Subject: Foldable mini camera quadcopter for next season

Hello,

We mould toys and small housings on our own presses, and we want to add a foldable mini camera quadcopter for first-time pilots. They fly it indoors and outside on calm days, then put it in a coat pocket or school bag. We plan on 200,000 a year and want it to look like a small sports car.

Folded, it should go into a box of 140 x 95 x 70 mm. Open, with the rotors turning, it should stay within 300 x 280 mm. We want 100 g ready to fly and 10 minutes in the air. It should hover by itself indoors, hands off.

The user aims the camera by hand, from a little above the horizon to straight down. The battery is a single 3.7 V lithium cell. It must change without tools, must not go in upside down, and charges outside the craft from any USB-C lead. The pack has to pass IEC 62133-2. Beginners cut the motors too early, so it must survive a drop of half a metre onto carpet, landing on its legs. We will sell clip-on rotor guards separately, so please leave somewhere for them to hold.

Our ex-works cost must stay under 15 euros, without the handset. Our toolroom builds moulds with two side actions at most. We have no insert moulding, welding or paint line. Assembly is by hand with electric screwdrivers, and we buy in electronics and metal parts.

Please send us a design that we can tool.

Regards,
Product manager, toys

The designer's answer:

**What the brief turns into**

Three cases size the craft.

- Flight. My parts add up to about 114 g: body 46, battery 24, camera 4, arms 34, rotors 6. Each rotor hovers at 0.114 x 9.81 / 4 = 0.28 N. A beginner's craft needs about half as much again for climbing and correction, so I aim for 0.45 N each.
- Landing. A half-metre drop carries 0.114 x 9.81 x 0.5 = 0.56 J. If carpet and arms give 20 mm together, the mean force is 28 N, or 14 N a leg when only the front pair touches.
- Packing. The craft must shrink from 266 mm to 95 mm wide.

**Getting four rotors into a pocket**

| Choice | Taken | Rejected, and why |
|---|---|---|
| Arms | Two pairs at different heights, folding past each other | One height: each arm is 69 mm from pivot to rotor and the pivots are 65.5 mm apart, so the arms collide. Side by side, another 18.6 mm pod on each flank makes about 120 mm |
| Drive | 106 mm rotors, geared 45:11 | Direct drive: full throttle takes 3.8 mNm, and the motor stalls at about 3.2 mNm. A 55 mm direct rotor needs about 1.9 times the ideal power for the same lift |
| Motors | Brushed, one transistor each | Brushless: six transistors each, 24 in all, plus drivers. With a 15 euro limit I leave it out |
| Battery | Slides in from the tail | Under a belly door: another moulding, in the space of the video board |

The front arms fold back through 113 degrees, and the rear arms forward through 120 degrees, 20.5 mm lower. The blades swing on hinges, so they lie along the body. Folded, the craft is 127 mm from chin lip to battery lip, 83 mm over the blades and 61 mm to the power button. Open, the blade circles cover 266 x 247 mm.

**Lift from a 7 mm motor**

The motor is a 7 x 16.5 mm coreless type: 63,000 rpm unloaded at 3.7 V, 0.65 ohm. That gives about 0.56 mNm per ampere.

- Torque: 3.8 mNm at the rotor is 3.8 / 4.09 = 0.93 mNm at the motor before gear loss. At 2 A it gives 1.1 mNm.
- Speed: at 2 A, 2.4 V is left after the winding, good for about 41,000 rpm. The rotor's 8,800 rpm needs 36,000.

The motor lies along the arm, so its pinion drives a crown gear. The steel shaft has 1.5 mm journals in two bronze bushes. Lift pulls the gear's hub against the upper bush, and the teeth are placed for full mesh there. The rotor hub is pressed on to 0.08 mm above the same bush, which sets the end float. That bush is held against lift by its fit alone, so its moulded seat is gauged to plus or minus 0.035 mm.

**Arms that stay open**

Lift acts parallel to the fold axis and cannot fold an arm. The rotor's reaction torque can: 3.8 mNm at full throttle, 8 mNm for a tenth of a second. A sprung tongue, 1.1 mm thick with its ridge 7.2 mm from the root, drops into a notch in the arm. Riding out bends it about 0.55 mm, which takes about 6 N; at a 5 mm radius and a 45 degree flank that is about 30 mNm. Each notch lies 2.5 degrees past its stop, so the tongue keeps pressing the arm on the stop. ABS relaxes under such a lasting bend, so the torque left after warm storage must be measured.

The front legs belong to the front arm covers. At 14 N and 73 mm from the pivot, a leg puts 1.0 Nm into the root. Journal and spigot react about 7 mm apart, so each sees some 150 N sideways. A strut therefore ties the two front sockets together, and the lead gap in each socket lies across the load. The arm itself is weaker: beside the crank, its lead channel leaves a section modulus of about 20 mm³, so 14 N at 61 mm gives about 43 MPa. That is about where ABS yields, and the peak force exceeds the mean. Before release the root needs a deeper section, or the legs more give. The rear stands on feet of the tail plate.

**Leads through a folding joint**

Each journal is hollow, 3.6 mm inside. A motor's two leads pass through with the 2.8 x 1.2 mm plug already on, and folding only twists them. The camera's flat cable has a loop behind the pod that pays out as the pod tilts.

**Camera and hands-off hover**

The pod turns between two cheeks, from 30 degrees up to 90 down, against ribs at both ends. Two O-rings, squeezed from 1.0 to 0.8 mm, hold it. Its 4 g, at most 5 mm off the axis, need no more than 0.2 mNm. For the hover, a second camera looks down through the belly, and a barometer sits under the flight board in a foam ring.

**A pack that goes in one way**

The pack is 74 x 30 mm and 11.5 mm high without latch and ribs. Rebates along its lower edges run on rails of the tail plate; upside down, it stops at the mouth. A sprung tongue latches it, and a tail recess gives thumb and finger a hold. Its board carries a cut-out, a 15 A fuse, and a charger with a USB-C socket. Full throttle takes about 8.4 A, the controller caps the motors at 10 A, and the cut-out acts from 12 A.

**Making it on the customer's presses**

At 200,000 a year every plastic piece earns a mould. Walls are mostly 1.0 to 1.2 mm with 1 degree of draft. Without paint, each colour is its own moulding. Without inserts or welding, metal parts are pressed in and housings are screwed.

| Pieces | Material | Process |
|---|---|---|
| Canopy, lower body, belly cover, tail plate, divider, spoiler, button | ABS | Moulded; belly cover has two side pins |
| Glazing, quarter windows, nose lens | PC | Moulded |
| Four arms | ABS | Moulded, one slide each |
| Arm covers, one pattern for the front pair and one for the rear | ABS | Moulded |
| Rotor hubs, caps; camera halves, pivot caps; battery case, lid | ABS | Moulded; camera front has one slide |
| Blades, two hands | PP | Moulded |
| Pinions; crown gears | Acetal; PA6 | Moulded |
| Rotor shafts | Stainless steel 420 | Headed, knurled, hardened, ground |
| Four board types | FR4 | Etched and populated |
| Barometer ring; motor pads | Foam; rubber | Die-cut |

Motors, bushes, O-rings, cell, cameras, video board, connectors and 40 thread-forming screws are bought.

**Assembly and repair**

1. Press each pinion on its motor and each crown gear on its shaft.
2. Press the bushes into arm and cover. Fit the shaft, back its foot with an anvil and press on the rotor hub. Then lay in the motor and screw on the cover.
3. Build the belly with its cameras and video board, and screw it to the lower body.
4. Seat the rear arms and screw on the tail plate.
5. From above, fit the flight board, the light boards and the front arms, then plug in the leads.
6. Fit the nose lens and the power button, then close the glazed canopy with four screws from below.
7. Add blades and caps, then slide in the battery.

A blade changes with one screw. A motor needs the three screws of its arm cover, and its plug is under the canopy.

**Check against the brief**

| Target | Verdict |
|---|---|
| Folded 140 x 95 x 70 mm | Met: 127 x 83 x 61 mm |
| Open 300 x 280 mm | Met: 266 x 247 mm |
| 100 g | Missed: about 114 g |
| 10 minutes | Missed: 0.65 Ah / (4 x 1.2 + 0.4) A is about 7.5 minutes |
| Hands-off hover indoors | To be tested |
| Outside on calm days | To be tested, with the larger cell |
| Camera from above the horizon to straight down | Met: 30 degrees up, 90 down |
| Single 3.7 V cell | Met |
| Tool-free battery, keyed, USB-C charging | Met in layout; latch force to be tested |
| IEC 62133-2 | To be tested |
| Half-metre drop | Missed by the sum: front roots reach yield; to be strengthened, then tested |
| Hold for guards | Met: a seat and catch window on each rotor pod |
| Two side actions; no inserts, welding or paint | Met: two on the belly cover, at most one elsewhere |
| Hand assembly with electric screwdrivers | Open: pinions, gears, bushes and hubs also need hand presses; can you provide them? |
| Sports-car look | Met: hood, fenders, glazed cabin and spoiler |
| 200,000 a year | To be tested: press and assembly capacity; every plastic piece has its mould |
| 15 euros | Not costed yet; needs quotes before tooling. Brushed motors, shared covers and unpainted mouldings serve it |

Ten minutes needs about 0.87 Ah, which adds some 5 g to a craft that is already heavy. Before release the cell must grow all the same, and by slightly more than that because its own weight costs current: (4.8 x 120 / 114 + 0.4) A for a sixth of an hour is 0.91 Ah, plus any charge that the cell can't give at 5 A, which its discharge curve must show. At the present cell's density 0.91 Ah makes it nearly 10 mm thick instead of 7, and the pressed latch already dips to within half a millimetre of the cell. Pack and bay must therefore become about 3 mm higher. Whether the deck rises with the flight board or the video board sinks, and how rails and latch follow, has to be worked out; the model still has the 0.65 Ah cell with its pack and bay. With most walls already near 1.0 mm I see no cheap way back to 100 g, so a question to you: may it weigh about 120 g? Lift is now 1.8 / 1.12 = 1.6 times the weight, and would then be 1.8 / 1.18 = 1.5 times, which leaves a beginner nothing to spare, so climbing must be tested with the larger cell. Besides the front roots, two other weak spots remain. The upper bushes depend on a gauged press fit, whose push-out force has to be checked on aged arms. The handset's stop key works through the controller, so only pulling the battery isolates the supply. If the controller hung, that would mean reaching between turning rotors, so the flight board needs a separate watchdog chip, which isn't in the model yet. The program loop that reads the stop key must also send the chip a pulse; when none comes for 0.2 s, the chip must reset the controller. That would let go of the motors' transistors and of the 3 V supply, and the craft would stay off until someone presses the power button.

design.py (build123d, millimetres) builds the pieces and their assembly, and ends with product, the parts list, where each made piece names the folder of its shop programs. Its other words: bodies: what moves as one, the first standing still; joins: how the copies of a body hold; joints: a tree, each at 0 in the pose drawn; after: joints that move first; holds_by: the pair that keeps a setting, or hand, or load; stops: copies that meet at the end of a range; couples: gears, screws, belts and cables; followers: pushed along until they touch; cables: drawn only; order: each copy with the way it comes from, and how far; show: about six seconds of the product at work; comes_out: pulls right out; limbs: a latch, tab or flap that bends as part of its piece; yearly: how many are made in a year; spec: the ratings, loads, sizes and flows of such a product; drives: what moves each axis; tools: tool points with their payload; balances: it walks, flies, swims or balances; tolerances: datums, sizes and fits that matter, by piece. Part 1 of 3:

FILE: design.py
"""Pro folding camera quadcopter: four geared brushed rotors on folding arms, a tilting camera and a slide-in battery."""
import math
from bisect import bisect
from functools import cache
from typing import NamedTuple

from build123d import *


# ---------------------------------------------------------------- general
WALL, COVER_WALL = 1.0, 1.1
DRAFT = 1.0                      # degrees, on every face along a mould's pull
LEAN = math.tan(math.radians(DRAFT))
PLAY = 0.1                       # between mouldings that are fast to each other
RUN = 0.2                        # between mouldings that move
TIGHT = 0.04                     # interference of a press fit, on the diameter
LEAD_IN = 0.3
SIDES = (1, -1)                  # left, right
FAR = 80                         # a cutter of this size reaches past any piece


class Screw(NamedTuple):
    d: float
    length: float
    pilot: float
    clear: float
    well: float
    boss: float


SMALL_SCREW = Screw(1.4, 4, pilot=1.1, clear=1.6, well=3.2, boss=3.2)      # thread-forming, cross head
POD_SCREW = SMALL_SCREW._replace(length=6)
BODY_SCREW = Screw(1.7, 6, pilot=1.35, clear=1.9, well=3.7, boss=3.7)

# ---------------------------------------------------------------- canopy, glazing, spoiler, nose lens
CANOPY_WALL = 1.0
SEAM_Z, DECK_Z = 45.0, 33.5      # the seam between canopy and lower body: at the nose, at the tail
SEAM_FALL = (8, 25)              # y between which it steps down
TAIL_Y = 58.5
RECESS_Y, RECESS_X, RECESS_FLARE = 53.5, 8, 0.4            # room in the tail for a thumb above the battery and a finger below
SKIN_FOOT = 28
NOSE_LINE = [(0, -63.2), (7, -62.6), (14.5, -60.2), (22, -55.5)]
FENDER_LINE = [(24.9, -48), (26.6, -39), (27.2, -30), (26.8, -21), (24.6, -12.5), (20.6, -4), (16.5, 4)]
FENDER_LEAN, HULL_LEAN = 0.06, 0.03
CABIN_ROWS = (                   # y, crown, then x and z of roof edge, shoulder, belt, hip and hem
    (-33, 48.6, 6, 48.0, 11, 46.5, 14.0, 44.0, 15.5, 41.0, 16.0, 31),
    (-28, 52.6, 6, 52.0, 11.5, 50.3, 15.3, 47.3, 17.0, 43.0, 17.6, 31),
    (-21, 56.6, 6.5, 55.9, 12.3, 53.7, 16.6, 49.8, 18.4, 45.0, 19.0, 31),
    (-13, 59.3, 7, 58.6, 12.8, 56.1, 17.3, 51.2, 19.0, 46.0, 19.6, 31),
    (-4, 60.5, 7, 59.9, 13, 57.3, 17.5, 51.6, 19.2, 46.3, 19.9, 31),
    (5, 60.6, 7, 60.1, 13, 57.5, 17.5, 51.8, 19.3, 46.0, 19.9, 31),
    (18, 58.9, 7, 58.4, 12.8, 56.2, 17.4, 51.0, 19.3, 44.5, 19.9, 31),
    (26, 56.8, 6.8, 56.3, 12.6, 54.3, 17.6, 52.6, 19.4, 46.0, 19.9, 31),
    (34, 54.2, 6.5, 53.7, 12.5, 52.5, 17.5, 52.8, 19.3, 46.6, 19.8, 31),
    (46, 49.5, 6, 49.2, 12, 48.6, 16.8, 48.6, 18.6, 44.2, 19.2, 31),
    (61, 45.0, 6, 44.9, 11.5, 44.7, 15.4, 44.2, 16.9, 41.0, 17.5, 31))
HOOD_ROWS = (                    # y, crown, then x and z of hood edge, valley, fender crest, shoulder and hem
    (-66, 47.2, 8, 47.2, 15, 47.2, 21, 47.0, 25.5, 46.4, 29.5, 44),
    (-58, 48.6, 8, 48.5, 15, 48.4, 21, 48.3, 25.5, 47.4, 29.5, 44),
    (-52, 50.0, 8, 49.9, 15, 49.8, 21, 49.7, 25.5, 48.4, 29.5, 44),
    (-45, 52.3, 8, 52.2, 15, 52.2, 21, 52.5, 25.5, 50.2, 29.5, 44),
    (-36, 53.4, 8, 53.4, 14.5, 53.5, 21, 54.4, 25.5, 51.8, 29.5, 44),
    (-27, 53.0, 8, 52.9, 14.5, 52.9, 20.5, 54.2, 25.3, 51.7, 29.5, 44),
    (-17, 51.5, 8, 51.5, 14.5, 51.6, 19.5, 52.3, 24.3, 50.0, 29, 43.5),
    (-7, 50.0, 8, 50.0, 14, 50.0, 18.5, 49.9, 22.3, 48.2, 27, 42.5),
    (6, 48.0, 8, 48.0, 13, 47.9, 17, 47.6, 20, 46.2, 25, 41))
RELIEF = 0.35                    # height of raised panels
HOOD_PANEL = [(0, -53.2), (7.5, -52.6), (10.1, -38.2), (16.4, -33.2), (12, -29.8), (9, -37), (6.4, -45.5), (0, -45.5)]
HOOD_WING = [(8.7, -52.4), (13, -52.4), (18.5, -47.6), (20.4, -44.6), (19.8, -34), (18.6, -34), (13, -42.4), (10.4, -42.4)]
FENDER_SPEAR = [(21, -39), (21.6, -30), (21.8, -19), (19.4, -9.5), (18.2, -9.5), (19.4, -20), (18.4, -29.5)]
HOOD_SCOOP = [(11.3, -41.6), (12.7, -41.6), (17.2, -34.8), (16.8, -34.8), (11.3, -39)]
LOUVRE_XS, LOUVRE_Y, LOUVRE_PITCH, LOUVRE_SLANT, LOUVRE_STEPS = (22.2, 25.2), -39, 4.0, 1.6, 3
LOUVRE_DEPTHS = (0.15, 1.0)      # of each step, at its front and at its back
FLANK_PANEL = [(13, 45.2), (27.5, 41.3), (35, 42.2), (42, 44.6), (51, 45.4), (54, SKIN_FOOT), (10, SKIN_FOOT)]      # y, z
ROOF_PANEL = [(6, -13.6, 4), (7.4, 4, 30), (6.4, 18, 30), (3.2, 35, 1)]
GLAZING = [(6, -26.6, 12), (11.6, -23.6, 10), (15.8, -16.4, 16), (17.7, -6, 20), (17.3, 3, 6), (12.9, 10.2, 2)]
GLAZING_END_Y = 11.4
QUARTER_WINDOW = [(17.7, 11.8, 0.3), (17.6, 18.4, 1), (14.6, 23, 4), (10.4, 33, 10), (8.4, 43, 0.6), (5.4, 43, 0.6), (7.6, 31, 10), (11.4, 19, 2)]
ROOF_SLOTS = [(18.5, 10), (24, 8), (29.5, 6)]     # y, length
ROOF_SLOT_W = 1.3
BUTTON_Y, BUTTON_D, BUTTON_KEY, BUTTON_Z, BUTTON_RING = 4.5, 7.8, (2.6, 5.6), (57.9, 61.2), (4.8, 3.4, 0.3)
BUTTON_GRIP, BUTTON_FLANGE_D = 2.5, 9.6                    # grip on the switch's stem; a flange under the roof keeps the button on it
PANEL_GAP = 0.4
GLASS_WALL, GLUE_LINE = 1.15, 0.08
REBATE_DEPTH, LEDGE_W, STRAP_W = GLASS_WALL + GLUE_LINE, 0.8, 2.4      # each pane lies in a rebate; a strap ties the roof to the hood
GLAZING_SILL_Z, QUARTER_SILL = 51.0, (26, 50.2)            # ledges on which the panes rest; the quarter window's ends at this y
SPOILER_ROWS = (
    (39, 52.2, 7, 51.9, 12.5, 51.5, 16.0, 51.2, 17.7, 49.0, 18.3, 41),
    (50, 52.0, 7, 51.8, 12.5, 51.4, 15.8, 50.8, 17.2, 48.4, 17.8, 41),
    (61, 51.9, 7, 51.8, 12.2, 51.5, 15.0, 50.8, 16.1, 48.4, 16.6, 41))
SPOILER_PLAN = [(0, 45), (9, 44.4, 8), (14.5, 43.6, 0.5), (19, 47), (19, TAIL_Y - 3), (15, TAIL_Y, 2)]
SPOILER_WALL, SPOILER_FLAP = 1.2, [(0, 50.4), (14, 49.4), (14, TAIL_Y + 1)]
SPOILER_PEG, SPOILER_PEG_D, SPOILER_PEG_Z = (11.5, 54), 2.0, 44.0
LENS_FACE = [(12, 43), (13.5, 42.4), (20.8, 42.4), (20.8, 46.7), (13, 46.7), (11.5, 46)]
LENS_PROUD, LENS_BACK, LENS_FLANGE_Z = 0.3, 2.2, 41.6
LENS_GROOVE_ZS, LENS_GROOVE = (44, 45), (0.4, 0.25)        # wide, deep
NOSE_SCREW, TAIL_SCREW = (20.5, -42), (9, 48)
CANOPY_SCREWS = [(NOSE_SCREW, 43.0, 51.8), (TAIL_SCREW, 39.8, 47.0)]      # spot, z of the head's seat, z of the hole's end
PILOT_DEPTH = 0.8

# ---------------------------------------------------------------- lower body, belly, tail plate
FLANK_X, SKIRT_Z, BULKHEAD_Y = 16.5, 20.7, -32.5
BAY_X, BAY_TOP_Z, BAY_END_Y = 15.5, DECK_Z - WALL, -12.0
FIN_PROFILE = (-38, -42)         # y of the flank's front edge, below and above
FIN_POCKET_Y = -36.6             # behind this the flank is one wall thick
CHIN_ROWS = [(-66, 40.4, 10, 41.4), (-57, 38.3, 14, 41), (-42.5, BAY_TOP_Z, 17.2, 38.6), (-35.2, BAY_TOP_Z, 17.2, 37.6)]   # y, keel z, keel half width, z at the side
CHIN_SIDE_X = 28.5
LIP, LIP_Z = [(0, -64), (7, -63.6), (7.8, -65.2), (15.4, -62), (22.4, -56.4), (21, -54), (12, -58), (0, -60)], (39.6, 41.2)
WAIST_ROWS = [(-12.6, 17.2, 38, 42.5), (0, 19.3, 38, 42.5), (8, 19.5, 37.5, 42), (31, 19.7, 28, 32)]     # y, half width, z where the flare starts and ends
SEAT, SEAT_Z = [(15.8, -35.8), (26.3, -35.8), (26.8, -24, 12), (24.5, -17, 6), (18.6, -10.6, 1), (15.8, -10.6)], 36.3
HAUNCH = [(FLANK_X, 24), (22.3, 34), (29.1, 36.8), (28.9, 43.3), (23.3, 49.5), (17.6, TAIL_Y)]
HAUNCH_POCKET = [(16.6, 34.8), (21.6, 34.8), (28.1, 37.5), (27.9, 42.9), (22.2, 49.2), (16.6, 49.2)]
REAR_STOP_Y = 47.0               # behind this the tail plate is solid, to back the arm's stop
HAUNCH_ROOF, HAUNCH_SLOPE = (21.5, 36, 33.8), (-0.62, 0.07)
CANOPY_FOOT = [(20.4, 20), (20.2, 35), (19.7, 46), (18.3, TAIL_Y + 1)]
HAUNCH_SCREWS, UNDER_SEAT_Z = [(18, 31.9), (17.9, 51.9)], 18.7
HAUNCH_CORES = [[(16.4, 28), (17.8, 28), (18.8, 30), (18.8, 33.9), (16.4, 33.9)], [(16.4, 50.2), (18.6, 50.2), (17.9, 56), (16.4, 56)]]
HAUNCH_CORE_Z = SKIRT_Z + BODY_SCREW.length + WALL
BELLY_SCREW = (9.5, -26.5)
LEAD_HOLE, VIDEO_HOLE = (16.8, 18.8, 39.5, 44.5), (0, 7, -23.4, -20.2)          # each passes its lead's plug
DECK_WINDOWS = [(-6.5, 6.5, -30.5, -25), (-13.5, 13.5, -18.8, -14.2), (-8.5, 8.5, -3.4, 0), (-13.5, 13.5, -0.5, 15), (-13.5, 13.5, 25, 38.2),
                (7.5, 13.5, 38, 43), (-13.5, -7.5, 38, 43)]
LATCH_WINDOW, MOUTH_CHAMFER = (-5.5, 5.5, 44.5, 51), 0.5
RAIL_X, RAIL_YS, RAIL_RAMP = 15.2, ((24, 34), (47, TAIL_Y)), 1.3                # the rails key the battery: upside down it stops at the mouth
BAY_STOP = (7, 12, 25)           # x from, x to, lowest z of the ribs that end the bay
BELLY_Z, BELLY_YS, BELLY_STEP_Z, BELLY_EDGE = 11.3, (-29, 17), 15.2, 1.4
BELLY_TAB = (12, 3)              # half width, length
BELLY_VENTS, BELLY_VENT = [(x, y) for x in (-6, -3, 0, 3, 6) for y in (-7, 5)], (1.4, 9)
TAIL_PLATE_Z, TAIL_POCKET_X = 15.0, 14.8
TAIL_FLOOR_Z = TAIL_PLATE_Z + COVER_WALL
TAIL_CORES, TAIL_CORE_D = [(16.5, 27.9), (16.7, 55.9)], 2.0             # they hollow the thick corners behind the rails
TAIL_VENTS = [(x, y) for x in (-6, -3, 0, 3, 6) for y in (27, 39)]      # as those of the belly
FOOT, FOOT_Z, FOOT_TOP, FOOT_TIP = (13.4, 40), 2.3, (4.8, 12), (3.0, 3.2)
FOOT_RAKE = (0.05, 0.17)         # outwards and backwards, for each mm down, for draft
DIVIDER_YS, DIVIDER_RIBS = (-30, 15.5), (-6, 12)
DIVIDER_WINDOWS = [(-11.5, 11.5, -18.6, 13), (-5.5, 5.5, -31, -24.8)]      # the front one takes the camera cable's loop


# ---------------------------------------------------------------- arms
class Arm(NamedTuple):
    name: str
    rotor: tuple                 # x, y of the left rotor, arm open
    heading: float               # of the left arm, from +x
    pivot: tuple
    z: float                     # of the arm's underside
    fold: float                  # degrees about +z, left arm
    root_r: float
    ramp: tuple                  # along the arm: where the underside rises to the root
    crease: tuple                # where the top falls to the root, and the crease's slant
    screw: float


FRONT = Arm("front", (79.5, -59.5), -29.5, (20.7, -23.5), 35.5, 113, 5.8, (-46.3, -55.4), (-48, -30), -52.7)
REAR = Arm("rear", (80, 81.5), 29, (23.5, 42), 15.0, -120, 5.0, (-39.6, -45.4), (-42, 25), -50.3)
ARMS = [(arm, side) for arm in (FRONT, REAR) for side in SIDES]
ARM_W, ARM_H, ARM_EDGE, CRANK_X = 11.0, 11.0, 1.4, -59.0
ROOT_Z, ROOT_FALL = (3.5, 9.3), 4.0
JOURNAL_D, JOURNAL_H, PASSAGE_D, SOCKET_D, SOCKET_GAP = 6.0, 3.5, 3.6, 8.6, 1.8      # the motor's plug passes the journal and the gap
FRONT_GAP_WAY, REAR_GAP_WAY = 235, 180                                               # from +x; the front gap lies across the line of a landing's load
SPIGOT_H, ROOT_CHANNEL_WS, ROOT_ROOF = 1.5, (4.4, 7.0), 1.7                          # the channel for the leads: in the root, in the beam
DETENT_DEPTH, DETENT_GAP, TONGUE_T, TONGUE_L, TONGUE_SLOT = 0.55, 0.5, 1.1, 7.2, 0.9
DETENT_PRELOAD, DETENT_LEAD = 0.1, 2.5           # the ridge is so much higher than its notch is deep; the notch lies so many degrees past the stop
RIDGE_H = DETENT_GAP + DETENT_DEPTH + DETENT_PRELOAD
FRONT_TONGUE_Z, STOP_POST_D = (39.2, 44.4), 2.6
POD_D, POD_H, POD_EDGE, POD_WELL_D, POD_RING = 18.6, 12.3, 2.4, 5.2, (9.6, 8.2, 0.25)
POD_SLOT, POD_SLOT_R, POD_SLOTS = (2.2, 1.0), 5.2, 3
CENTRING_RIB_D, CENTRING_ANGLES = 1.2, (60, 130, 230, 300)                           # on the cover's rim, without play in the pod
BAND_R, BAND_SHIFT, BAND_H, BAND_WINDOW = 8.4, 2.3, 5.2, (4.6, 1.4, 4.0, 1.0)        # the guard's seat; window: width, z, z, depth
GUARD_RIB_D, GUARD_RIB_ANGLE, GUARD_RIB_Z = 2.4, 38, 9.4
VENT_XS, VENT_Y, VENT = (-12.7, -17.2, -21.7), 1.9, (3.4, 1.5)
LUG, LUG_D, LUG_Z, LUG_RIB_D, LUG_RIB_Z = (-10.2, 5.9), 3.6, (0.6, 3.3), 3.0, 9.0
ARM_SEAT_Z, REBATE_R, LEG_RIM_Z = 4.7, 7.0, 5.5
LEG_X, LEG_TOP, LEG_TIP = 3.8, (7.6, 10.6), (3.8, 6.0)
LEG_CORE = (4.9, (3.4, 7.6), 4.2, (1.3, 4.2), 31)          # x and size at the top, x and size at the end, depth

# ---------------------------------------------------------------- rotor drive
MOTOR_D, MOTOR_L, MOTOR_X, MOTOR_Z, MOTOR_SHAFT = 7.0, 16.5, -8.6, 5.2, (0.8, 4.0)    # coreless 716
MOTOR_PAD, MOTOR_PAD_X = (4.0, 4.0, 0.8), -13.0            # squeezed by a quarter
CRADLE_XS, CRADLE_T = (-10.0, -24.3), 1.0
MOTOR_END_PLAY = 0.6             # between the can and its rear stop: 716 cans are up to 17 long
MOTOR_STOP_X = MOTOR_X - MOTOR_L - MOTOR_END_PLAY
MODULE, PINION_TEETH, CROWN_TEETH, PRESSURE_ANGLE, PINION_SHIFT, BACKLASH = 0.3, 11, 45, 20, 0.2, 0.06
RATIO = CROWN_TEETH / PINION_TEETH
PINION_GAP, PINION_W = 0.3, 3.0
CROWN_RADII, CROWN_DISC, CROWN_HUB_D, CROWN_HUB_Z = (6.6, 7.6), 1.0, 3.4, (3.6, 8.4)
SHAFT_D, SHAFT_Z, SHAFT_CHAMFER, GRIND_STOCK = 1.5, (1.4, 14.9), 0.15, 0.03
GEAR_SEAT_D, GEAR_SEAT_Z, HUB_SEAT_D = 1.6, (4.0, 8.0), 1.35      # both knurled, to 1.7 and 1.45: the hub's seat passes the gear's and the bush's bore untouched
KNURL_TIGHT, PINION_TIGHT, BUSH_TIGHT = 0.02, 0.04, 0.05   # the last for the upper bush, which its fit alone holds against the lift
PINION_BAND, BUSH_BAND = 0.03, 0.035                       # plus or minus, on the moulded bores
BUSH_D, BUSH_H, BUSH_PLAY, BUSH_FLANGE, BUSH_BOSS_D = 3.0, 2.0, 0.04, (4.0, 0.4), (5.0, 7.4)
# The gears are drawn as in flight, when lift holds the crown gear's hub against the upper bush. The lower bush only guides.
BUSH_ZS = (COVER_WALL + PLAY, CROWN_HUB_Z[1])
BUSH_SEAT_ZS = [z + BUSH_H - BUSH_FLANGE[1] for z in BUSH_ZS]
END_FLOAT = 0.08                 # each rotor hub is pressed down to this height over its own upper bush while the arm is open and an anvil backs the shaft's foot

# ---------------------------------------------------------------- rotors
ROTOR_D, ROTOR_HEADINGS = 106, (55, 120, 128, 63)
ROTOR_HANDS = (-1, 1, 1, -1)                               # in the order of ARMS; 1 turns anticlockwise seen from above
PACKED = [(15.5, 81, -107), (-10.5, -81, 107), (-13, 107, -81), (2, -107, 81)]   # turn of each rotor and its two blades before the arm folds
BLADE_SWING = (-82, 107)                                   # towards the trailing, the leading edge
HINGE_R, POST_D, HUB_W, HUB_NECK_D, HUB_COLUMN_D = 6.1, 2.8, 6.0, 4.2, 3.6
HUB_Z = (BUSH_ZS[1] + BUSH_H + END_FLOAT, 14.9, 15.9, 18.0, 19.0)       # neck, plate, blade seat, cap, cap's top
CAP_RIM, CAP_RING_D = (0.7, 0.4), 4.0
ROTOR_SCREW_Z = HUB_Z[4] + CAP_RIM[1]
EYE_D, EYE_H = 5.8, 1.9
BLADE_L = ROTOR_D / 2 - HINGE_R
BLADE_ROWS = (                   # x from the hinge; y and z of the leading edge, of the trailing edge; thickness
    (2.2, 1.7, 1.0, -1.7, 0.8, 1.2),
    (6, 4.0, 1.8, -5.0, -0.9, 1.2),
    (10.5, 4.6, 2.3, -7.0, -2.0, 1.1),
    (22, 4.1, 2.2, -5.9, -1.45, 1.0),
    (35, 3.5, 2.0, -4.5, -0.35, 0.95),
    (BLADE_L, 2.9, 1.9, -3.2, 0.45, 0.9))
BLADE_CAMBER, BLADE_TIP_R = 0.05, 1.2
BLADE_EDGE = 0.75                # the thinnest wall that fills
BLADE_PAD, BLADE_PAD_Z = [(3.6, -2.3, 0.5), (9.8, -1.5, 1.55), (9.8, 1.7, 1.55), (3.6, 2.3, 0.5)], 2.5
BLADE_POCKET = (0.75, 0.4)       # rim, depth

# ---------------------------------------------------------------- camera
TILT_AXIS, TILT_RANGE = (-45, 20), (-30, 90)               # y, z; degrees down
CAMERA_FACE = [(7, -8.7, 1.6), (10.6, 1.5, 3), (10.6, 9.2, 1.8)]
CAMERA_BODY = [(9.6, -8.7, 1.8), (10.6, 1.5, 3), (10.6, 9.2, 1.8)]        # the section at the axis
CAMERA_FRONT, CAMERA_BACK, CAMERA_FACE_WALL, CAMERA_CHAMFER = 10.0, 7.0, 2.3, 2.6
DUMMY_LENS, LENS_AT, LENS_RINGS = (5.1, 5.0), (0, -3.3), (6.6, 4.6, 2.6)
LENS_RECESS, LENS_RECESS_DEPTH = [(5.9, -7.5, 0.8), (8.6, 0.6, 0.8)], 1.2
CAMERA_DIMPLES, DIMPLE = [(x * 1.8 - 6.3, z) for x in range(8) for z in (4.6, 7)], (1.0, 0.35)
CAMERA_SCREW, CAMERA_CABLE_SLOT = (5, 4.3), (7, 1.2, -3.3)
CAMERA_MODULE = (8.0, 3.0, 4.2, 1.6)                       # base, its height, barrel, its height
TRUNNION_D, TRUNNION_X, CHEEK_X, CHEEK_D = 10.0, 12.7, 13.5, 11.8
PIVOT_CAP, CHEEK_BORE = (8.2, 1.0), 4.8
PIVOT_D, PIVOT_SLIT, PIVOT_BARB, PIVOT_BARB_XS = 3.5, 1.2, (4.3, 2.0), (7.3, 8.8)       # split pin; barb: across, wide; its tip and shoulder
O_RING = (6, 1.0)                                          # friction rings, squeezed by a fifth between trunnion and cheek
TILT_STOP = (2.0, 8.0)           # width of the stop ribs; how far ahead of the axis they meet the pod
FLOW_CAMERA_Y, FLOW_BARREL = -22.0, 0.9

# ---------------------------------------------------------------- boards and battery
BOARD_T, BOARD_R, BOARD_HOLE_D, WIRE_PAD, WIRE_HOLE = 0.8, 1.0, 1.7, 1.4, 0.7
FLIGHT_BOARD, FLIGHT_Z, FLIGHT_SCREWS = (-14.5, 14.5, -20, 37), 38.5, [(11.5, -3), (11.5, 20)]
SOCKET, PLUG = (4.2, 4.3, 1.4), (2.8, 4.3, 1.2)            # JST ACH, 2 poles: the plug is pressed in from above, and its wires leave level
SOCKET_FLOOR, SOCKET_BACK, SOCKET_PITCH, SOCKET_POST = 0.2, 0.6, 1.2, (0.6, 1.2)
SOCKETS = {"front left": (10.5, -16.5, 0), "front right": (-10.5, -16.5, 0), "rear left": (10.5, 33.5, 180), "rear right": (-10.5, 33.5, 180),      # x, y, turn
           "nose light": (-4, -16.5, 0), "canopy light": (-11, 9, 180)}
VIDEO_SOCKET_AT, VIDEO_SOCKET_EXTRA = (3.5, -16.5, 0), 2 * SOCKET_PITCH   # JST ACH, 4 poles
AERIAL_AT, AERIAL_L = (0, 35.3), 30
SWITCH_BODY, SWITCH_STEM, SWITCH_TRAVEL = (6.0, 3.5), (3.5, 9.5), 0.25
BAROMETER_AT, BAROMETER = (0, 20), (2.5, 2.0, 0.95)        # under the board
FOAM_DS, FOAM_T, FOAM_SQUEEZE, CUP_D = (9.6, 3.4), 3.0, 0.3, 8.0
VIDEO_BOARD, VIDEO_Z, VIDEO_SCREWS = (-12, 12, -16, 14), 15.6, [(9.5, -13), (-9.5, 11)]
VIDEO_AERIAL_AT, VIDEO_AERIAL_LANE = (-10, -1.5), (-14, 18.6)      # a quarter wave, laid forward along the belly's wall (x, z), away from the cell
NOSE_STRIP, NOSE_STRIP_AT, NOSE_LEADS = (32, 6), (-53, 44), [(-1, -1), (1, -1)]       # plus, minus
CANOPY_STRIP, CANOPY_STRIP_AT, STRIP_SCREW_X, CANOPY_LEADS = (28, 6), (41, 41.5), 4.0, [(-1, 0), (1, 0)]
BATTERY_X, BATTERY_YS, BATTERY_Z = 15.0, (BAY_END_Y, 61.8), (SKIRT_Z + PLAY, BAY_TOP_Z - RUN)
LID_Z = BATTERY_Z[1] - COVER_WALL
KEY_X, KEY_Z, NOSE_CHAMFERS = 13.8, 22.9, (1.0, 0.7)       # the rebates that run on the rails; the lead-in below and above
CELL, CELL_Y, CELL_VOLTS, CELL_LEADS = (25, 46, 7.0), 30, 3.7, [(5.6, 3), (-5.6, 3)]
THERMISTOR, THERMISTOR_AT = (2.4, 4.0, 0.6), (-3.2, 20)    # it lies on the cell, away from the charger's heat
THERMISTOR_LEADS, THERMISTOR_WIRE_D = [(THERMISTOR_AT[0] + dx, 4.9) for dx in (-0.7, 0.7)], 0.3
GUARD_BOARD, GUARD_Z, GUARD_LEDGE_Y = (-13.6, 13.6, -10.8, 6), 26.9, -5.4
GUARD_SCREW, CASE_SCREW, CASE_SEAT_Z = (10.5, 3.4), (10.5, 58.3), 24.7
USB_Y, USB_SHELL = -4.9, (8.94, 3.26)                      # USB-C socket, flush with the case's left side
CHARGE_LED, LED_HOLE_D, LID_VENT, LID_LIP_YS = (2.4, 4.9), 1.2, (7, 10, 10, 30), ((7.5, 14), (30, 55))
CONNECTOR_Y, CONNECTOR, HEADER_H = -8.3, (11, 6, 4.5), 5.8 # blade connector: the battery's socket; the header has the same plan
CONNECTOR_BLADE, BLADE_XS = (0.6, 4.0, 4.0), (3.75, 1.25, -1.25, -3.75)      # 2.5 pitch; two blades plus, two minus
LATCH_W, LATCH_T, LATCH_ROOT_Y, LATCH_BEND, LATCH_STOP_Z = 12.0, 1.6, 39.0, 6.5, 27.6
LATCH_ROOT = (6, 2.0)            # the lid is thicker ahead of the tongue: long, thick
LATCH_BARB, LATCH_RIB, LATCH_RIB_XS = (10, 3.0, 1.2), (16, 1.4), (-4.5, 0, 4.5)       # barb: wide, long, high; ribs that stiffen the root: long, deep
THUMB_LIP, GRIP_YS, GRIP_RIB = (1.4, 2.2), (55.5, 57.5, 59.5), (1.0, 0.5)
WIRE_D = 0.6


# ---------------------------------------------------------------- outlines and drafted bodies
def polar(radius, angle, about=(0, 0)):
    return about[0] + radius * math.cos(math.radians(angle)), about[1] + radius * math.sin(math.radians(angle))


def both(half):
    """A symmetric outline from its half at +x, which runs from front to back."""
    return [*half, *((-p[0], *p[1:]) for p in reversed(half) if p[0])]


def handed(corners, side):
    return corners if side > 0 else [(-p[0], *p[1:]) for p in reversed(corners)]


def rectangle(x0, x1, y0, y1, radius=0):
    (x0, x1), (y0, y1) = sorted((x0, x1)), sorted((y0, y1))
    return [(x0, y0, radius), (x1, y0, radius), (x1, y1, radius), (x0, y1, radius)]


def corner_ways(corners):
    """Each corner (x, y, radius) of an anticlockwise outline, with the directions into and out of it."""
    spots = [Vector(c[0], c[1]) for c in corners]
    return [(p, c[2] if len(c) > 2 else 0, (p - spots[k - 1]).normalized(), (spots[(k + 1) % len(spots)] - p).normalized())
            for k, (p, c) in enumerate(zip(spots, corners))]


def inset(corners, by):
    """The outline moved inwards; its round corners keep their centres while they can."""
    moved = []
    for p, radius, a, b in corner_ways(corners):
        q = p + Vector(-a.Y - b.Y, a.X + b.X) * (by / (1 + a.dot(b)))
        moved.append((q.X, q.Y, radius and max(radius - math.copysign(1, a.cross(b).Z) * by, 0.2)))
    return moved


def outline(corners, z=0):
    """The closed wire of an outline at height z."""
    turns, edges = [], []
    for p, radius, a, b in corner_ways(corners):
        p, half = p + Vector(0, 0, z), math.radians(a.get_angle(b)) / 2
        leg = radius * math.tan(half)
        turns.append((p - a * leg, p + (b - a).normalized() * (radius / math.cos(half) - radius) if radius else None, p + b * leg))
    for (start, middle, end), (following, _, _) in zip(turns, turns[1:] + turns[:1]):
        if middle:
            edges.append(Edge.make_three_point_arc(start, middle, end))
        if (following - end).length > 1e-5:
            edges.append(Edge.make_line(end, following))
    return Wire(edges)


def tapered(corners, z0, z1, lean=LEAN, at=None):
    """A drafted body that narrows from z0 to z1 and has the given outline at height `at` (z0, if left out)."""
    way, at = math.copysign(lean, z1 - z0), z0 if at is None else at
    return Solid.make_loft([outline(inset(corners, way * (z - at)), z) for z in sorted((z0, z1))], ruled=True)


def prism(corners, z0, z1, plane=Plane.XY):
    return Solid.extrude(plane * Face(outline(corners, z0)), plane.z_dir * (z1 - z0))


def across(profile, x0=-FAR, x1=FAR):
    """A side profile (y, z), drawn out along x."""
    return prism(profile, x0, x1, Plane.YZ)


def along(profile, y0=-FAR, y1=FAR):
    """A front profile (x, z), drawn out along y."""
    return prism(profile, -y0, -y1, Plane.XZ)


def brick(x0, x1, y0, y1, z0, z1):
    return prism(rectangle(x0, x1, y0, y1), z0, z1)


def rod(spot, d, z0, z1, plane=Plane.XY):
    return Solid.make_cylinder(d / 2, abs(z1 - z0), Plane(plane.from_local_coords((*spot, min(z0, z1))), plane.x_dir, plane.z_dir))


def post(spot, d, root, tip, lean=LEAN):
    """A drafted boss or core pin, d across at its tip."""
    return Solid.make_cone(d / 2 + lean * abs(tip - root), d / 2, abs(tip - root), Plane((*spot, root), z_dir=(0, 0, tip - root)))


def bore(spot, d, mouth, floor, lead=LEAD_IN, lean=0.0):
    """A hole with a lead-in at its mouth."""
    way, taper = math.copysign(1, floor - mouth), lean * abs(floor - mouth) / 2
    section = [(0, mouth - way), (d / 2 + lead, mouth - way), (d / 2 + lead, mouth), (d / 2 + taper, mouth + way * lead), (d / 2 - taper, floor), (0, floor)]
    return Solid.revolve(Plane.XZ * Face(outline(section)), 360, Axis.Z).translate((*spot, 0))


def pairs(*spots):
    return [(side * x, y) for x, y in spots for side in SIDES]


def faired(rows, places):
    """Rows at the given places of their first column, on curves that pass through the given rows and never overshoot them."""
    keys = [r[0] for r in rows]
    rates = [[(v - u) / (b[0] - a[0]) for u, v in zip(a, b)] for a, b in zip(rows, rows[1:])]
    slopes = [rates[0], *([2 * p * q / (p + q) if p * q > 0 else 0 for p, q in zip(a, b)] for a, b in zip(rates, rates[1:])), rates[-1]]
    out = []
    for place in places:
        k = min(max(bisect(keys, place) - 1, 0), len(rows) - 2)
        h = keys[k + 1] - keys[k]
        t = (place - keys[k]) / h
        out.append([(1 + 2 * t) * (1 - t) ** 2 * a + t * (1 - t) ** 2 * h * p + t * t * (3 - 2 * t) * b + t * t * (t - 1) * h * q
                    for a, b, p, q in zip(rows[k], rows[k + 1], slopes[k], slopes[k + 1])])
    return out


def spaced(first, last, count):
    return [first + (last - first) * k / (count - 1) for k in range(count)]


def spline(points):
    return Edge.make_spline(points, parameters=list(range(len(points))))


@cache
def skin(rows, depth=0.0, stations=22, between=2):
    """A smooth symmetric body through half sections (y, crown z, x, z, x, z, ...), sunk by depth below its outer face."""
    grid = []
    for y, crown, *rest in faired(rows, spaced(rows[0][0], rows[-1][0], stations)):
        half = list(zip(rest[::2], rest[1::2]))
        section = [(k, *p) for k, p in enumerate([*((-x, z) for x, z in reversed(half)), (0, crown), *half])]
        grid.append([Vector(x, y, z) for _, x, z in faired(section, spaced(0, len(section) - 1, between * (len(section) - 1) + 1))])
    wires = []
    for i, row in enumerate(grid):
        points = []
        for j, p in enumerate(row):
            normal = (row[min(j + 1, len(row) - 1)] - row[max(j - 1, 0)]).cross(grid[min(i + 1, stations - 1)][j] - grid[max(i - 1, 0)][j]).normalized()
            flat = Vector(normal.X, 0, normal.Z)
            points.append(p - flat * (depth / flat.dot(flat)))
        feet = [Vector(p.X, p.Y, SKIN_FOOT - depth) for p in (points[-1], points[0])]
        wires.append(Wire([spline(points), *(Edge.make_line(a, b) for a, b in zip([points[-1], *feet], [*feet, points[0]]))]))
    return Solid.make_loft(wires)


def well(spot, screw, mouth, seat, through):
    """A screw's counterbore from mouth to seat, and its clearance hole beyond."""
    return [post(spot, screw.well, mouth, seat), rod(spot, screw.clear, seat - math.copysign(0.5, seat - mouth), through)]


def well_boss(spot, screw, root, tip):
    return post(spot, screw.well + 2 * WALL, root, tip)


def pilot(spot, screw, mouth, floor):
    """The drafted hole in which a screw forms its thread."""
    return bore(spot, screw.pilot, mouth, floor, 0.2, 0.6 * LEAN)


def turned(point, angle, about=(0, 0)):
    x, y = point[0] - about[0], point[1] - about[1]
    return (*polar(math.hypot(x, y), math.degrees(math.atan2(y, x)) + angle, about), *point[2:])


def shifted(corners, dx, dy):
    return [(c[0] + dx, c[1] + dy, *c[2:]) for c in corners]


# ---------------------------------------------------------------- the skin
def nose_plan(depth, z):
    ring = [Vector(x, y, z) for x, y, _ in inset(both(NOSE_LINE + FENDER_LINE), depth)]
    n, m = len(NOSE_LINE), len(NOSE_LINE) + len(FENDER_LINE)
    return Wire([spline(ring[1 - n:] + ring[:n]), spline(ring[n - 1:m]), Edge.make_line(ring[m - 1], ring[m]), spline(ring[m:2 - n])])


@cache
def nose_sides(depth, lean, z0=30, z1=60):
    """The nose's outline as an upright body that leans in above the seam by `lean`."""
    return Solid.make_loft([nose_plan(depth + lean * (z - SEAM_Z), z) for z in (z0, z1)], ruled=True)


def below_seam(lift=0.0):
    return across([(-FAR, 0), (FAR, 0), (FAR, DECK_Z + lift), (SEAM_FALL[1], DECK_Z + lift), (SEAM_FALL[0], SEAM_Z + lift), (-FAR, SEAM_Z + lift)])


def finger_recess(grow=0.0):
    return inset(both([(RECESS_X, RECESS_Y, 2), (RECESS_X + 20 * RECESS_FLARE, RECESS_Y + 20)]), -grow)


@cache
def canopy_form(depth=0.0):
    """The canopy as one solid: hood and fenders, cabin, tail."""
    with BuildPart() as form:
        add(skin(HOOD_ROWS, depth))
        add(nose_sides(depth, FENDER_LEAN), mode=Mode.INTERSECT)
        add(skin(CABIN_ROWS, depth))
        add(tapered(rectangle(-FAR, FAR, -FAR, TAIL_Y - depth), 20, FAR, 2 * LEAN, at=DECK_Z), mode=Mode.INTERSECT)
        add(tapered(finger_recess(depth), 60, 20, 2 * LEAN, at=DECK_Z), mode=Mode.SUBTRACT)
    return form.part


def glazing_room(gap, sill=GLAZING_SILL_Z):
    """The opening for the cabin's glass, a U round the roof panel."""
    panel = inset(both(ROOF_PANEL), -PANEL_GAP)
    outer = prism(inset(both([*GLAZING, (ROOF_PANEL[2][0], GLAZING_END_Y)]), gap), sill, FAR)
    return outer - prism(inset(panel, -gap), SEAM_Z, FAR + 1)


def window_room(side, gap, sill=QUARTER_SILL[1]):
    return prism(handed(inset(QUARTER_WINDOW, gap), side), SEAM_Z + 1, FAR) - brick(-FAR, FAR, 0, QUARTER_SILL[0], 0, sill)


def pane_rooms(gap, drop=0.0):
    """The three openings, narrowed by gap, with their sills lowered by drop."""
    return [glazing_room(gap, GLAZING_SILL_Z - drop), *(window_room(side, gap, QUARTER_SILL[1] - drop) for side in SIDES)]


def hood_z(x, y):
    _, crown, *rest = faired(HOOD_ROWS, [y])[0]
    return faired([(0, crown), *zip(rest[::2], rest[1::2])], [x])[0][1]


def louvre_plan(first=0, last=LOUVRE_STEPS):
    (inner, outer), front, back = LOUVRE_XS, LOUVRE_Y + first * LOUVRE_PITCH, LOUVRE_Y + last * LOUVRE_PITCH
    return [(inner, front), (outer, front + LOUVRE_SLANT), (outer, back + LOUVRE_SLANT), (inner, back)]


def louvre_step(k):
    """The pocket over one step of the left fender's louvre; its floor falls towards the tail."""
    plan, (front, back) = louvre_plan(k, k + 1), LOUVRE_DEPTHS
    a, b, c = (Vector(x, y, hood_z(x, y) - depth) for (x, y), depth in zip(plan, (front, front, back)))
    return prism(plan, SEAM_Z, FAR) & prism(rectangle(-9, 9, -9, 9), 0, 9, Plane(b, z_dir=(b - a).cross(c - b)))


def pivot_socket(spot, side, gap_way, z0, z1, *webs):
    """The ring that takes an arm's journal, with a gap for the motor's leads."""
    x, y = spot
    ring = post(spot, SOCKET_D, z1, z0) + webs - post(spot, JOURNAL_D + RUN - 2 * LEAN * (z1 - z0 - JOURNAL_H), z0 - 1, z1 + 1)
    lead_in = Solid.make_cone(JOURNAL_D / 2 + RUN + LEAD_IN, JOURNAL_D / 2 - RUN, 2 * RUN + LEAD_IN, Plane((x, y, z0)))
    gap = [turned(c, 90 + side * (gap_way - 90), spot) for c in rectangle(x, x + SOCKET_D / 2 + 0.5, y - SOCKET_GAP / 2, y + SOCKET_GAP / 2)]
    return ring.cut(lead_in, tapered(gap, z0 - 1, z1 + 1))


def lens_notch():
    return along(inset(both(LENS_FACE), -PLAY), -FAR, NOSE_LINE[-1][1] + 1) - nose_sides(LENS_BACK + 2 * PLAY, 0)


SWITCH_TOP_Z = FLIGHT_Z + BOARD_T + SWITCH_STEM[1]


@cache
def make_canopy():
    with BuildPart() as fittings:
        for spot, seat, end in CANOPY_SCREWS:
            add([post(p, BODY_SCREW.boss, 62, seat + WALL) for p in pairs(spot)])
            add([pilot(p, BODY_SCREW, seat + WALL, end) for p in pairs(spot)], mode=Mode.SUBTRACT)
        for side in SIDES:
            spot = (side * FRONT.pivot[0], FRONT.pivot[1])
            # two ribs to the fender, one to the nose screw's boss, and a strut to the other socket
            rib = shifted(rectangle(0, FRONT.pivot[1] - NOSE_SCREW[1] - BODY_SCREW.boss / 2 + 0.5, -WALL / 2, WALL / 2), *spot)
            ribs = [tapered([turned(c, 90 - side * angle, spot) for c in rib], 56, SEAM_Z, at=SEAM_Z) for angle in (60, 120, 180)]
            strut = tapered(rectangle(0, spot[0], spot[1] - WALL / 2, spot[1] + WALL / 2), 56, SEAM_Z, 0.6 * LEAN, at=SEAM_Z)
            add(pivot_socket(spot, side, FRONT_GAP_WAY, SEAM_Z, 56, strut, *ribs))
    with BuildPart() as canopy:
        add(canopy_form())
        # raised panels on hood, fenders, roof and flanks
        panels = [both(HOOD_PANEL), *(handed(plan, side) for side in SIDES for plan in (HOOD_WING, FENDER_SPEAR))]
        add([skin(HOOD_ROWS, -RELIEF) & prism(panel, SEAM_Z + 3, FAR) for panel in panels])
        add([skin(CABIN_ROWS, -RELIEF) & panel for panel in (prism(both(ROOF_PANEL), SEAM_Z + 3, FAR), across(FLANK_PANEL))])
        add(below_seam(), mode=Mode.SUBTRACT)
        add(canopy_form(CANOPY_WALL), mode=Mode.SUBTRACT)
        # rebates for the panes, and the backing of the louvres
        add([(room & skin(CABIN_ROWS, CANOPY_WALL / 2)) - skin(CABIN_ROWS, REBATE_DEPTH + WALL) for room in pane_rooms(-WALL, WALL)])
        add([room - brick(-STRAP_W / 2, STRAP_W / 2, -FAR, 0, 0, FAR) for room in pane_rooms(LEDGE_W, 2 * WALL)], mode=Mode.SUBTRACT)
        backing = (prism(inset(louvre_plan(), -WALL), SEAM_Z + 1, FAR) & canopy_form(CANOPY_WALL / 2)) - skin(HOOD_ROWS, LOUVRE_DEPTHS[1] + WALL)
        add([backing, backing.mirror(Plane.YZ), fittings.part & canopy_form(CANOPY_WALL / 2)])
        steps = [louvre_step(k) for k in range(LOUVRE_STEPS)]
        add([*steps, *(step.mirror(Plane.YZ) for step in steps)], mode=Mode.SUBTRACT)
        # openings: glass, vents, the button's keyhole, peg holes
        with BuildSketch(Plane.XY.offset(SEAM_Z + 1)):
            add([Face(outline(handed(HOOD_SCOOP, side))) for side in SIDES])
            for y, length in ROOF_SLOTS:
                with Locations((0, y)):
                    SlotOverall(length, ROOF_SLOT_W)
            with Locations((0, BUTTON_Y)):
                Circle(BUTTON_D / 2 + RUN)
                Rectangle(BUTTON_KEY[0] + 2 * RUN, BUTTON_KEY[1] + RUN, align=(Align.CENTER, Align.MIN))
        extrude(amount=20, mode=Mode.SUBTRACT)
        add([*(room - skin(CABIN_ROWS, REBATE_DEPTH) for room in pane_rooms(0)), lens_notch()], mode=Mode.SUBTRACT)
        add([rod(p, SPOILER_PEG_D + 2 * GLUE_LINE, SPOILER_PEG_Z, FAR) for p in pairs(SPOILER_PEG)], mode=Mode.SUBTRACT)
    return canopy.part


def make_power_button():
    outer, inner, depth = BUTTON_RING
    mouth = SWITCH_TOP_Z - BUTTON_GRIP
    with BuildPart() as button:
        with BuildSketch(Plane.XY.offset(BUTTON_Z[0])):
            Circle(BUTTON_D / 2)
        extrude(amount=BUTTON_Z[1] - BUTTON_Z[0])
        chamfer(button.edges().sort_by(Axis.Z)[-1], LEAD_IN)
        add(brick(-BUTTON_KEY[0] / 2, BUTTON_KEY[0] / 2, 0, BUTTON_KEY[1], BUTTON_Z[0], BUTTON_Z[1] - 2 * LEAD_IN))
        add(rod((0, 0), BUTTON_FLANGE_D, BUTTON_Z[0], BUTTON_Z[0] + WALL))
        with BuildSketch(Plane.XY.offset(BUTTON_Z[1])):
            Circle(outer / 2)
            Circle(inner / 2, mode=Mode.SUBTRACT)
        extrude(amount=-depth, mode=Mode.SUBTRACT)
        add(post((0, 0), SWITCH_STEM[0] + 2 * WALL, BUTTON_Z[0], mouth))
        add([bore((0, 0), SWITCH_STEM[0] - TIGHT, mouth, SWITCH_TOP_Z), post((0, 0), SWITCH_STEM[0] - WALL, mouth, BUTTON_Z[1] - 1.5 * WALL)], mode=Mode.SUBTRACT)
    return button.part


def pane(room):
    with BuildPart() as glass:
        add(skin(CABIN_ROWS))
        add(room, mode=Mode.INTERSECT)
        add(skin(CABIN_ROWS, GLASS_WALL), mode=Mode.SUBTRACT)
    return glass.part


def make_cabin_glazing():
    return pane(glazing_room(GLUE_LINE))


def make_left_quarter_window():
    return pane(window_room(1, GLUE_LINE))


def make_right_quarter_window():
    return pane(window_room(-1, GLUE_LINE))


@cache
def make_spoiler():
    with BuildPart() as spoiler:
        add([skin(SPOILER_ROWS, 0.0, 6), skin(SPOILER_ROWS, -RELIEF, 6) & prism(both(SPOILER_FLAP), SEAM_Z, FAR)])
        add(skin(SPOILER_ROWS, SPOILER_WALL, 6), mode=Mode.SUBTRACT)
        add(tapered(both(SPOILER_PLAN), 40, 60, at=50), mode=Mode.INTERSECT)
        add(skin(CABIN_ROWS, -GLUE_LINE), mode=Mode.SUBTRACT)
        add([post(p, SPOILER_PEG_D - PLAY, 56, SPOILER_PEG_Z) & skin(SPOILER_ROWS, SPOILER_WALL / 2, 6) for p in pairs(SPOILER_PEG)])
    return spoiler.part

@cache
def make_nose_lens():
    front_y = NOSE_LINE[-1][1] + 0.9
    with BuildPart() as lens:
        add(along(both(LENS_FACE), -FAR, front_y) & nose_sides(-LENS_PROUD, 0))
        add(brick(1 - LENS_FACE[2][0], LENS_FACE[2][0] - 1, -FAR, front_y, LENS_FLANGE_Z, SEAM_Z) & nose_sides(WALL + 2 * PLAY, 0))
        add(nose_sides(LENS_BACK, 0), mode=Mode.SUBTRACT)
        width, depth = LENS_GROOVE
        add([brick(-FAR, FAR, -FAR, front_y, z - width / 2, z + width / 2) - nose_sides(depth - LENS_PROUD, 0) for z in LENS_GROOVE_ZS], mode=Mode.SUBTRACT)
    return lens.part


# ---------------------------------------------------------------- arms
def pivot_in_arm(arm):
    return turned((arm.pivot[0] - arm.rotor[0], arm.pivot[1] - arm.rotor[1]), -arm.heading)


def in_product(arm, point, fold=0):
    """Where a point of the left arm lies in plan, with the arm folded by so many degrees."""
    x, y = turned(point[:2], arm.heading)
    return turned((x + arm.rotor[0], y + arm.rotor[1]), fold, arm.pivot)


def root_tangents(arm):
    """The angles at which the two sides of the left arm run into its round root."""
    cx, cy = pivot_in_arm(arm)
    ways = [(CRANK_X - cx, edge * ARM_W / 2 - cy, edge) for edge in (1, -1)]
    return [math.degrees(math.atan2(dy, dx) + edge * math.acos(arm.root_r / math.hypot(dx, dy))) % 360 for dx, dy, edge in ways]


def flipped(corners, side):
    return corners if side > 0 else [(c[0], -c[1], *c[2:]) for c in reversed(corners)]


def arm_plan(arm, side):
    first, last = root_tangents(arm)
    step = (last - first) / 4
    root = [(*polar(arm.root_r / math.cos(math.radians(step)), first + k * step, pivot_in_arm(arm)), arm.root_r) for k in (1, 3)]
    return flipped([(0, -ARM_W / 2), (0, ARM_W / 2), (CRANK_X, ARM_W / 2, 2), *root, (CRANK_X, -ARM_W / 2, 2)], side)


def under_arm(arm, lift=0.0):
    """All that lies below the arm's stepped underside."""
    return along(inset([(-FAR, -FAR), (FAR, -FAR), (FAR, 0), (arm.ramp[0], 0), (arm.ramp[1], ROOT_Z[0]), (-FAR, ROOT_Z[0])], -lift))


def over_root(arm, side, depth):
    """All that lies above the root, behind the slanted crease."""
    rise = (ARM_H - ROOT_Z[1]) / ROOT_FALL
    fall = along([(-FAR, ROOT_Z[1] - depth), (-ROOT_FALL, ROOT_Z[1] - depth), (ROOT_FALL, ARM_H - depth + rise * ROOT_FALL), (-FAR, ARM_H + rise * ROOT_FALL)])
    return fall.rotate(Axis.Z, side * arm.crease[1]).translate((arm.crease[0], 0, 0))


def arm_form(arm, side, depth=0.0):
    """The arm as one solid: beam, root and rotor pod. With a depth: the room inside it."""
    floor = -1.0 if depth else 0.0
    beam = tapered(inset(arm_plan(arm, side), depth), floor, ARM_H - depth, at=ROOT_Z[0])
    sides = [e for e in beam.edges().group_by(Axis.Z)[-1] if e.center().X < -1]
    with BuildPart() as form:
        add(beam.fillet(ARM_EDGE - 0.9 * depth, sides))
        add(over_root(arm, side, depth), mode=Mode.SUBTRACT)
        with BuildSketch(Plane.XZ):
            r = POD_D / 2 - depth
            add(Face(outline([(0, floor), (r - LEAN * floor, floor), (r - LEAN * POD_H, POD_H - depth, POD_EDGE - depth), (0, POD_H - depth)])))
        revolve(axis=Axis.Z)
    return form.part


def dome_post(spot, d, z0, z1):
    section = [(0, z0), (d / 2, z0), (d / 2 - LEAN * (z1 - z0), z1, 0.3 * d), (0, z1)]
    return Solid.revolve(Plane.XZ * Face(outline(section)), 360, Axis.Z).translate((*spot, 0))


def motor_room():
    """The cradles locate the motor's can; a rubber pad on the cover presses it into those of the shell."""
    return rod((0, MOTOR_Z), MOTOR_D, MOTOR_STOP_X, MOTOR_X, Plane.YZ)


LUGS = [(LUG[0], edge * LUG[1]) for edge in (1, -1)]


def lug_notch(spot):
    return tapered(rectangle(spot[0] - LUG_D / 2 - PLAY, spot[0] + LUG_D / 2 + PLAY, math.copysign(ARM_W / 2 - 2, spot[1]), math.copysign(ARM_W, spot[1])), -1, LUG_Z[1], at=LUG_Z[1])


def root_lining(arm, side):
    """Thicker walls and roof from the ramp to the root, which bears on the stops."""
    cx, cy = pivot_in_arm(arm)
    root, (narrow, wide) = (cx, side * cy), (w / 2 for w in ROOT_CHANNEL_WS)
    way = math.degrees(math.atan2(-root[1], CRANK_X - cx))
    cranked = [turned(c, way, root) for c in shifted(rectangle(0, math.dist(root, (CRANK_X, 0)) + 1, -narrow, narrow), *root)]
    spigot_room = post(root, 2 * (arm.root_r - WALL), 0, ROOT_Z[0] + SPIGOT_H + RUN, 0.6 * LEAN)
    channel = spigot_room.fuse(post(root, 2 * narrow + RUN, 0, ARM_H + 1), tapered(cranked, 0, ARM_H + 1), tapered(rectangle(CRANK_X - 0.6, 0, -wide, wide), 0, ARM_H + 1))
    over_cover = under_arm(arm, COVER_WALL + PLAY) & brick(CRANK_X, 0, -FAR, FAR, -1, FAR)
    return brick(-FAR, arm.ramp[0], -FAR, FAR, 0, ARM_H).cut(channel - over_root(arm, side, ROOT_ROOF), under_arm(arm), over_cover)


def guard_window():
    width, z0, z1, depth = BAND_WINDOW
    return brick(BAND_SHIFT + BAND_R - depth - 0.3, FAR, -width / 2, width / 2, z0, z1)


def arm_shell(arm, side):
    cx, cy = pivot_in_arm(arm)
    root = (cx, side * cy)
    with BuildPart() as fittings:
        add(post((0, 0), BUSH_BOSS_D[1], POD_H, BUSH_ZS[1] + PLAY))
        add(post((arm.screw, 0), SMALL_SCREW.boss, ARM_H, ARM_SEAT_Z + WALL))
        add([tapered(rectangle(x - CRADLE_T / 2, x + CRADLE_T / 2, -ARM_W, ARM_W), ARM_H, MOTOR_Z + 0.6, at=MOTOR_Z) for x in CRADLE_XS])
        add(motor_room(), mode=Mode.SUBTRACT)
        add(root_lining(arm, side))
        add(arm_form(arm, side, WALL / 2), mode=Mode.INTERSECT)
    with BuildPart() as shell:
        add(arm_form(arm, side))
        # the seat of the optional guard, with a rebate that bears on the cover
        add(post((BAND_SHIFT, 0), 2 * BAND_R, 0, BAND_H))
        add([dome_post(polar(POD_D / 2 - 0.2, way * GUARD_RIB_ANGLE), GUARD_RIB_D, 0, GUARD_RIB_Z) for way in (1, -1)])
        add([under_arm(arm), arm_form(arm, side, WALL), guard_window(), rod((BAND_SHIFT, 0), 2 * REBATE_R, -1, COVER_WALL)], mode=Mode.SUBTRACT)
        add(fittings.part)
        # ribs that take the screws of the cover's lugs
        add([lug_notch(p) for p in LUGS], mode=Mode.SUBTRACT)
        add([dome_post(p, LUG_RIB_D, LUG_Z[1], LUG_RIB_Z) for p in LUGS])
        add([pilot(p, POD_SCREW, LUG_Z[1], LUG_Z[0] + POD_SCREW.length + 0.6) for p in LUGS], mode=Mode.SUBTRACT)
        # hollow journal, and a notch for each end of the fold
        add(post(root, JOURNAL_D, ROOT_Z[1] - 0.5, ROOT_Z[1] + JOURNAL_H))
        chamfer(shell.edges().filter_by_position(Axis.Z, ROOT_Z[1] + JOURNAL_H - 0.01, ROOT_Z[1] + JOURNAL_H + 0.01).filter_by_position(Axis.X, -FAR, CRANK_X), LEAD_IN)
        add(post(root, PASSAGE_D, ROOT_Z[0], ROOT_Z[1] + JOURNAL_H + 1, 0.6 * LEAN), mode=Mode.SUBTRACT)
        past = math.copysign(DETENT_LEAD, arm.fold)
        for fold in (-past, arm.fold + past):
            notch = [turned((root[0] + arm.root_r + dx, root[1] + dy), side * (180 - arm.heading - fold), root) for dx, dy in ((-DETENT_DEPTH, 0), (1, -1 - DETENT_DEPTH), (1, 1 + DETENT_DEPTH))]
            add(tapered(notch, ROOT_Z[1] + 1, ROOT_Z[0] - 1, LEAN / 2, at=ROOT_Z[0]), mode=Mode.SUBTRACT)
        # upper bush seat, hub well, ring groove, vents, screw holes
        add([bore((0, 0), BUSH_D - BUSH_TIGHT, BUSH_SEAT_ZS[1], BUSH_ZS[1], 0.15), rod((0, 0), POD_WELL_D, BUSH_SEAT_ZS[1], FAR)], mode=Mode.SUBTRACT)
        with BuildSketch(Plane.XY.offset(POD_H)):
            Circle(POD_RING[0] / 2)
            Circle(POD_RING[1] / 2, mode=Mode.SUBTRACT)
        extrude(amount=-POD_RING[2], mode=Mode.SUBTRACT)
        with BuildSketch(Plane.XY.offset(POD_H)):
            with PolarLocations(POD_SLOT_R, POD_SLOTS, start_angle=180):
                SlotOverall(*POD_SLOT)
        extrude(amount=-WALL - PLAY, mode=Mode.SUBTRACT)
        with BuildSketch(Plane.XY.offset(ARM_H + 1)):
            with Locations([(x, edge * VENT_Y) for x in VENT_XS for edge in (1, -1)]):
                RectangleRounded(*VENT, 0.6)
        extrude(amount=-WALL - 1.2, mode=Mode.SUBTRACT)
        add(pilot((arm.screw, 0), SMALL_SCREW, ARM_SEAT_Z + WALL, ARM_H), mode=Mode.SUBTRACT)
        add(rod((arm.screw, 0), 2.0, ROOT_Z[1] - 0.3, FAR), mode=Mode.SUBTRACT)
    return shell.part


def make_front_left_arm():
    return arm_shell(FRONT, 1)


def make_front_right_arm():
    return arm_shell(FRONT, -1)


def make_rear_left_arm():
    return arm_shell(REAR, 1)


def make_rear_right_arm():
    return arm_shell(REAR, -1)


def oval(x, size, z):
    return outline(rectangle(x - size[0] / 2, x + size[0] / 2, -size[1] / 2, size[1] / 2, 0.48 * min(size)), z)


def leg_core(grow=0.0):
    top_x, top, end_x, end, depth = LEG_CORE
    return Solid.make_loft([oval(end_x, [v + grow for v in end], -depth - grow), oval(top_x, [v + grow for v in top], COVER_WALL + 0.1)], ruled=True)


def arm_cover(arm):
    half, radius, screw = ARM_W / 2 - WALL - PLAY / 2, POD_D / 2 - WALL - PLAY, (arm.screw, 0)
    with BuildPart() as cover:
        with BuildSketch():
            Circle(radius)
            Rectangle(-CRANK_X - 0.5, 2 * half, align=(Align.MAX, Align.CENTER))
            with Locations((BAND_SHIFT, 0)):
                Circle(REBATE_R - PLAY)
            with Locations([polar(radius + PLAY - CENTRING_RIB_D / 2, angle) for angle in CENTRING_ANGLES]):
                Circle(CENTRING_RIB_D / 2)
        extrude(amount=ROOT_Z[0] + 2 * WALL)
        add(under_arm(arm, COVER_WALL), mode=Mode.INTERSECT)
        add(well_boss(screw, SMALL_SCREW, WALL / 2, ARM_SEAT_Z + WALL))
        add([under_arm(arm), *well(screw, SMALL_SCREW, -1, ARM_SEAT_Z, FAR)], mode=Mode.SUBTRACT)
        if arm is FRONT:
            # the leg, and a rim inside the pod that takes its knocks
            rim = post((0, 0), 2 * (radius - LEAN * LEG_RIM_Z), WALL / 2, LEG_RIM_Z) - post((0, 0), 2 * (radius - WALL - 2 * LEAN * LEG_RIM_Z), LEG_RIM_Z, 0)
            add(rim - tapered(rectangle(-FAR, 0, WALL - half, half - WALL), LEG_RIM_Z + 1, 0, at=0))
            add([brick(LUG[0], WALL + 2 * PLAY - radius, edge * (half - WALL), edge * half, WALL / 2, LUG_Z[1]) for edge in (1, -1)])
            leg = Solid.make_loft([oval(LEG_X, LEG_TIP, -arm.z), oval(LEG_X, LEG_TOP, 0)], ruled=True)
            add(leg.chamfer(0.7, None, leg.edges().group_by(Axis.Z)[0]))
            add(leg_core(), mode=Mode.SUBTRACT)
        # lugs that reach through the shell's walls
        for x, y in LUGS:
            add(post((x, y), LUG_D - PLAY, *LUG_Z))
            add(brick(x - LUG_D / 2 + RUN, x + LUG_D / 2 - RUN, math.copysign(half - WALL, y), y, *LUG_Z))
        # motor cradles and end stops, lower bush seat
        add([tapered(rectangle(x - CRADLE_T / 2, x + CRADLE_T / 2, RUN - half, half - RUN), WALL / 2, MOTOR_Z - 0.6, at=MOTOR_Z) for x in CRADLE_XS])
        add([brick(x, end, -1.5, 1.5, WALL / 2, MOTOR_Z - 2.2) for x, end in zip(CRADLE_XS, (MOTOR_X + CRADLE_T, MOTOR_STOP_X - CRADLE_T))])
        add([motor_room(), *(rod(p, POD_SCREW.clear, -1, FAR) for p in LUGS)], mode=Mode.SUBTRACT)
        add(rod((0, 0), BUSH_BOSS_D[0], WALL / 2, BUSH_SEAT_ZS[0]))
        add(bore((0, 0), BUSH_D - TIGHT, BUSH_SEAT_ZS[0], COVER_WALL, 0.15), mode=Mode.SUBTRACT)
    return cover.part


def make_front_arm_cover():
    return arm_cover(FRONT)


def make_rear_arm_cover():
    return arm_cover(REAR)


# ---------------------------------------------------------------- lower body, belly and tail plate
def arm_side(arm, edge, fold):
    """Two points on the slanted side of the left arm's root: at the round root, and at the crank."""
    tangent = polar(arm.root_r, root_tangents(arm)[edge < 0], pivot_in_arm(arm))
    return [in_product(arm, p, fold) for p in (tangent, (CRANK_X, edge * ARM_W / 2))]


def beyond(a, b, times):
    return a[0] + (b[0] - a[0]) * times, a[1] + (b[1] - a[1]) * times
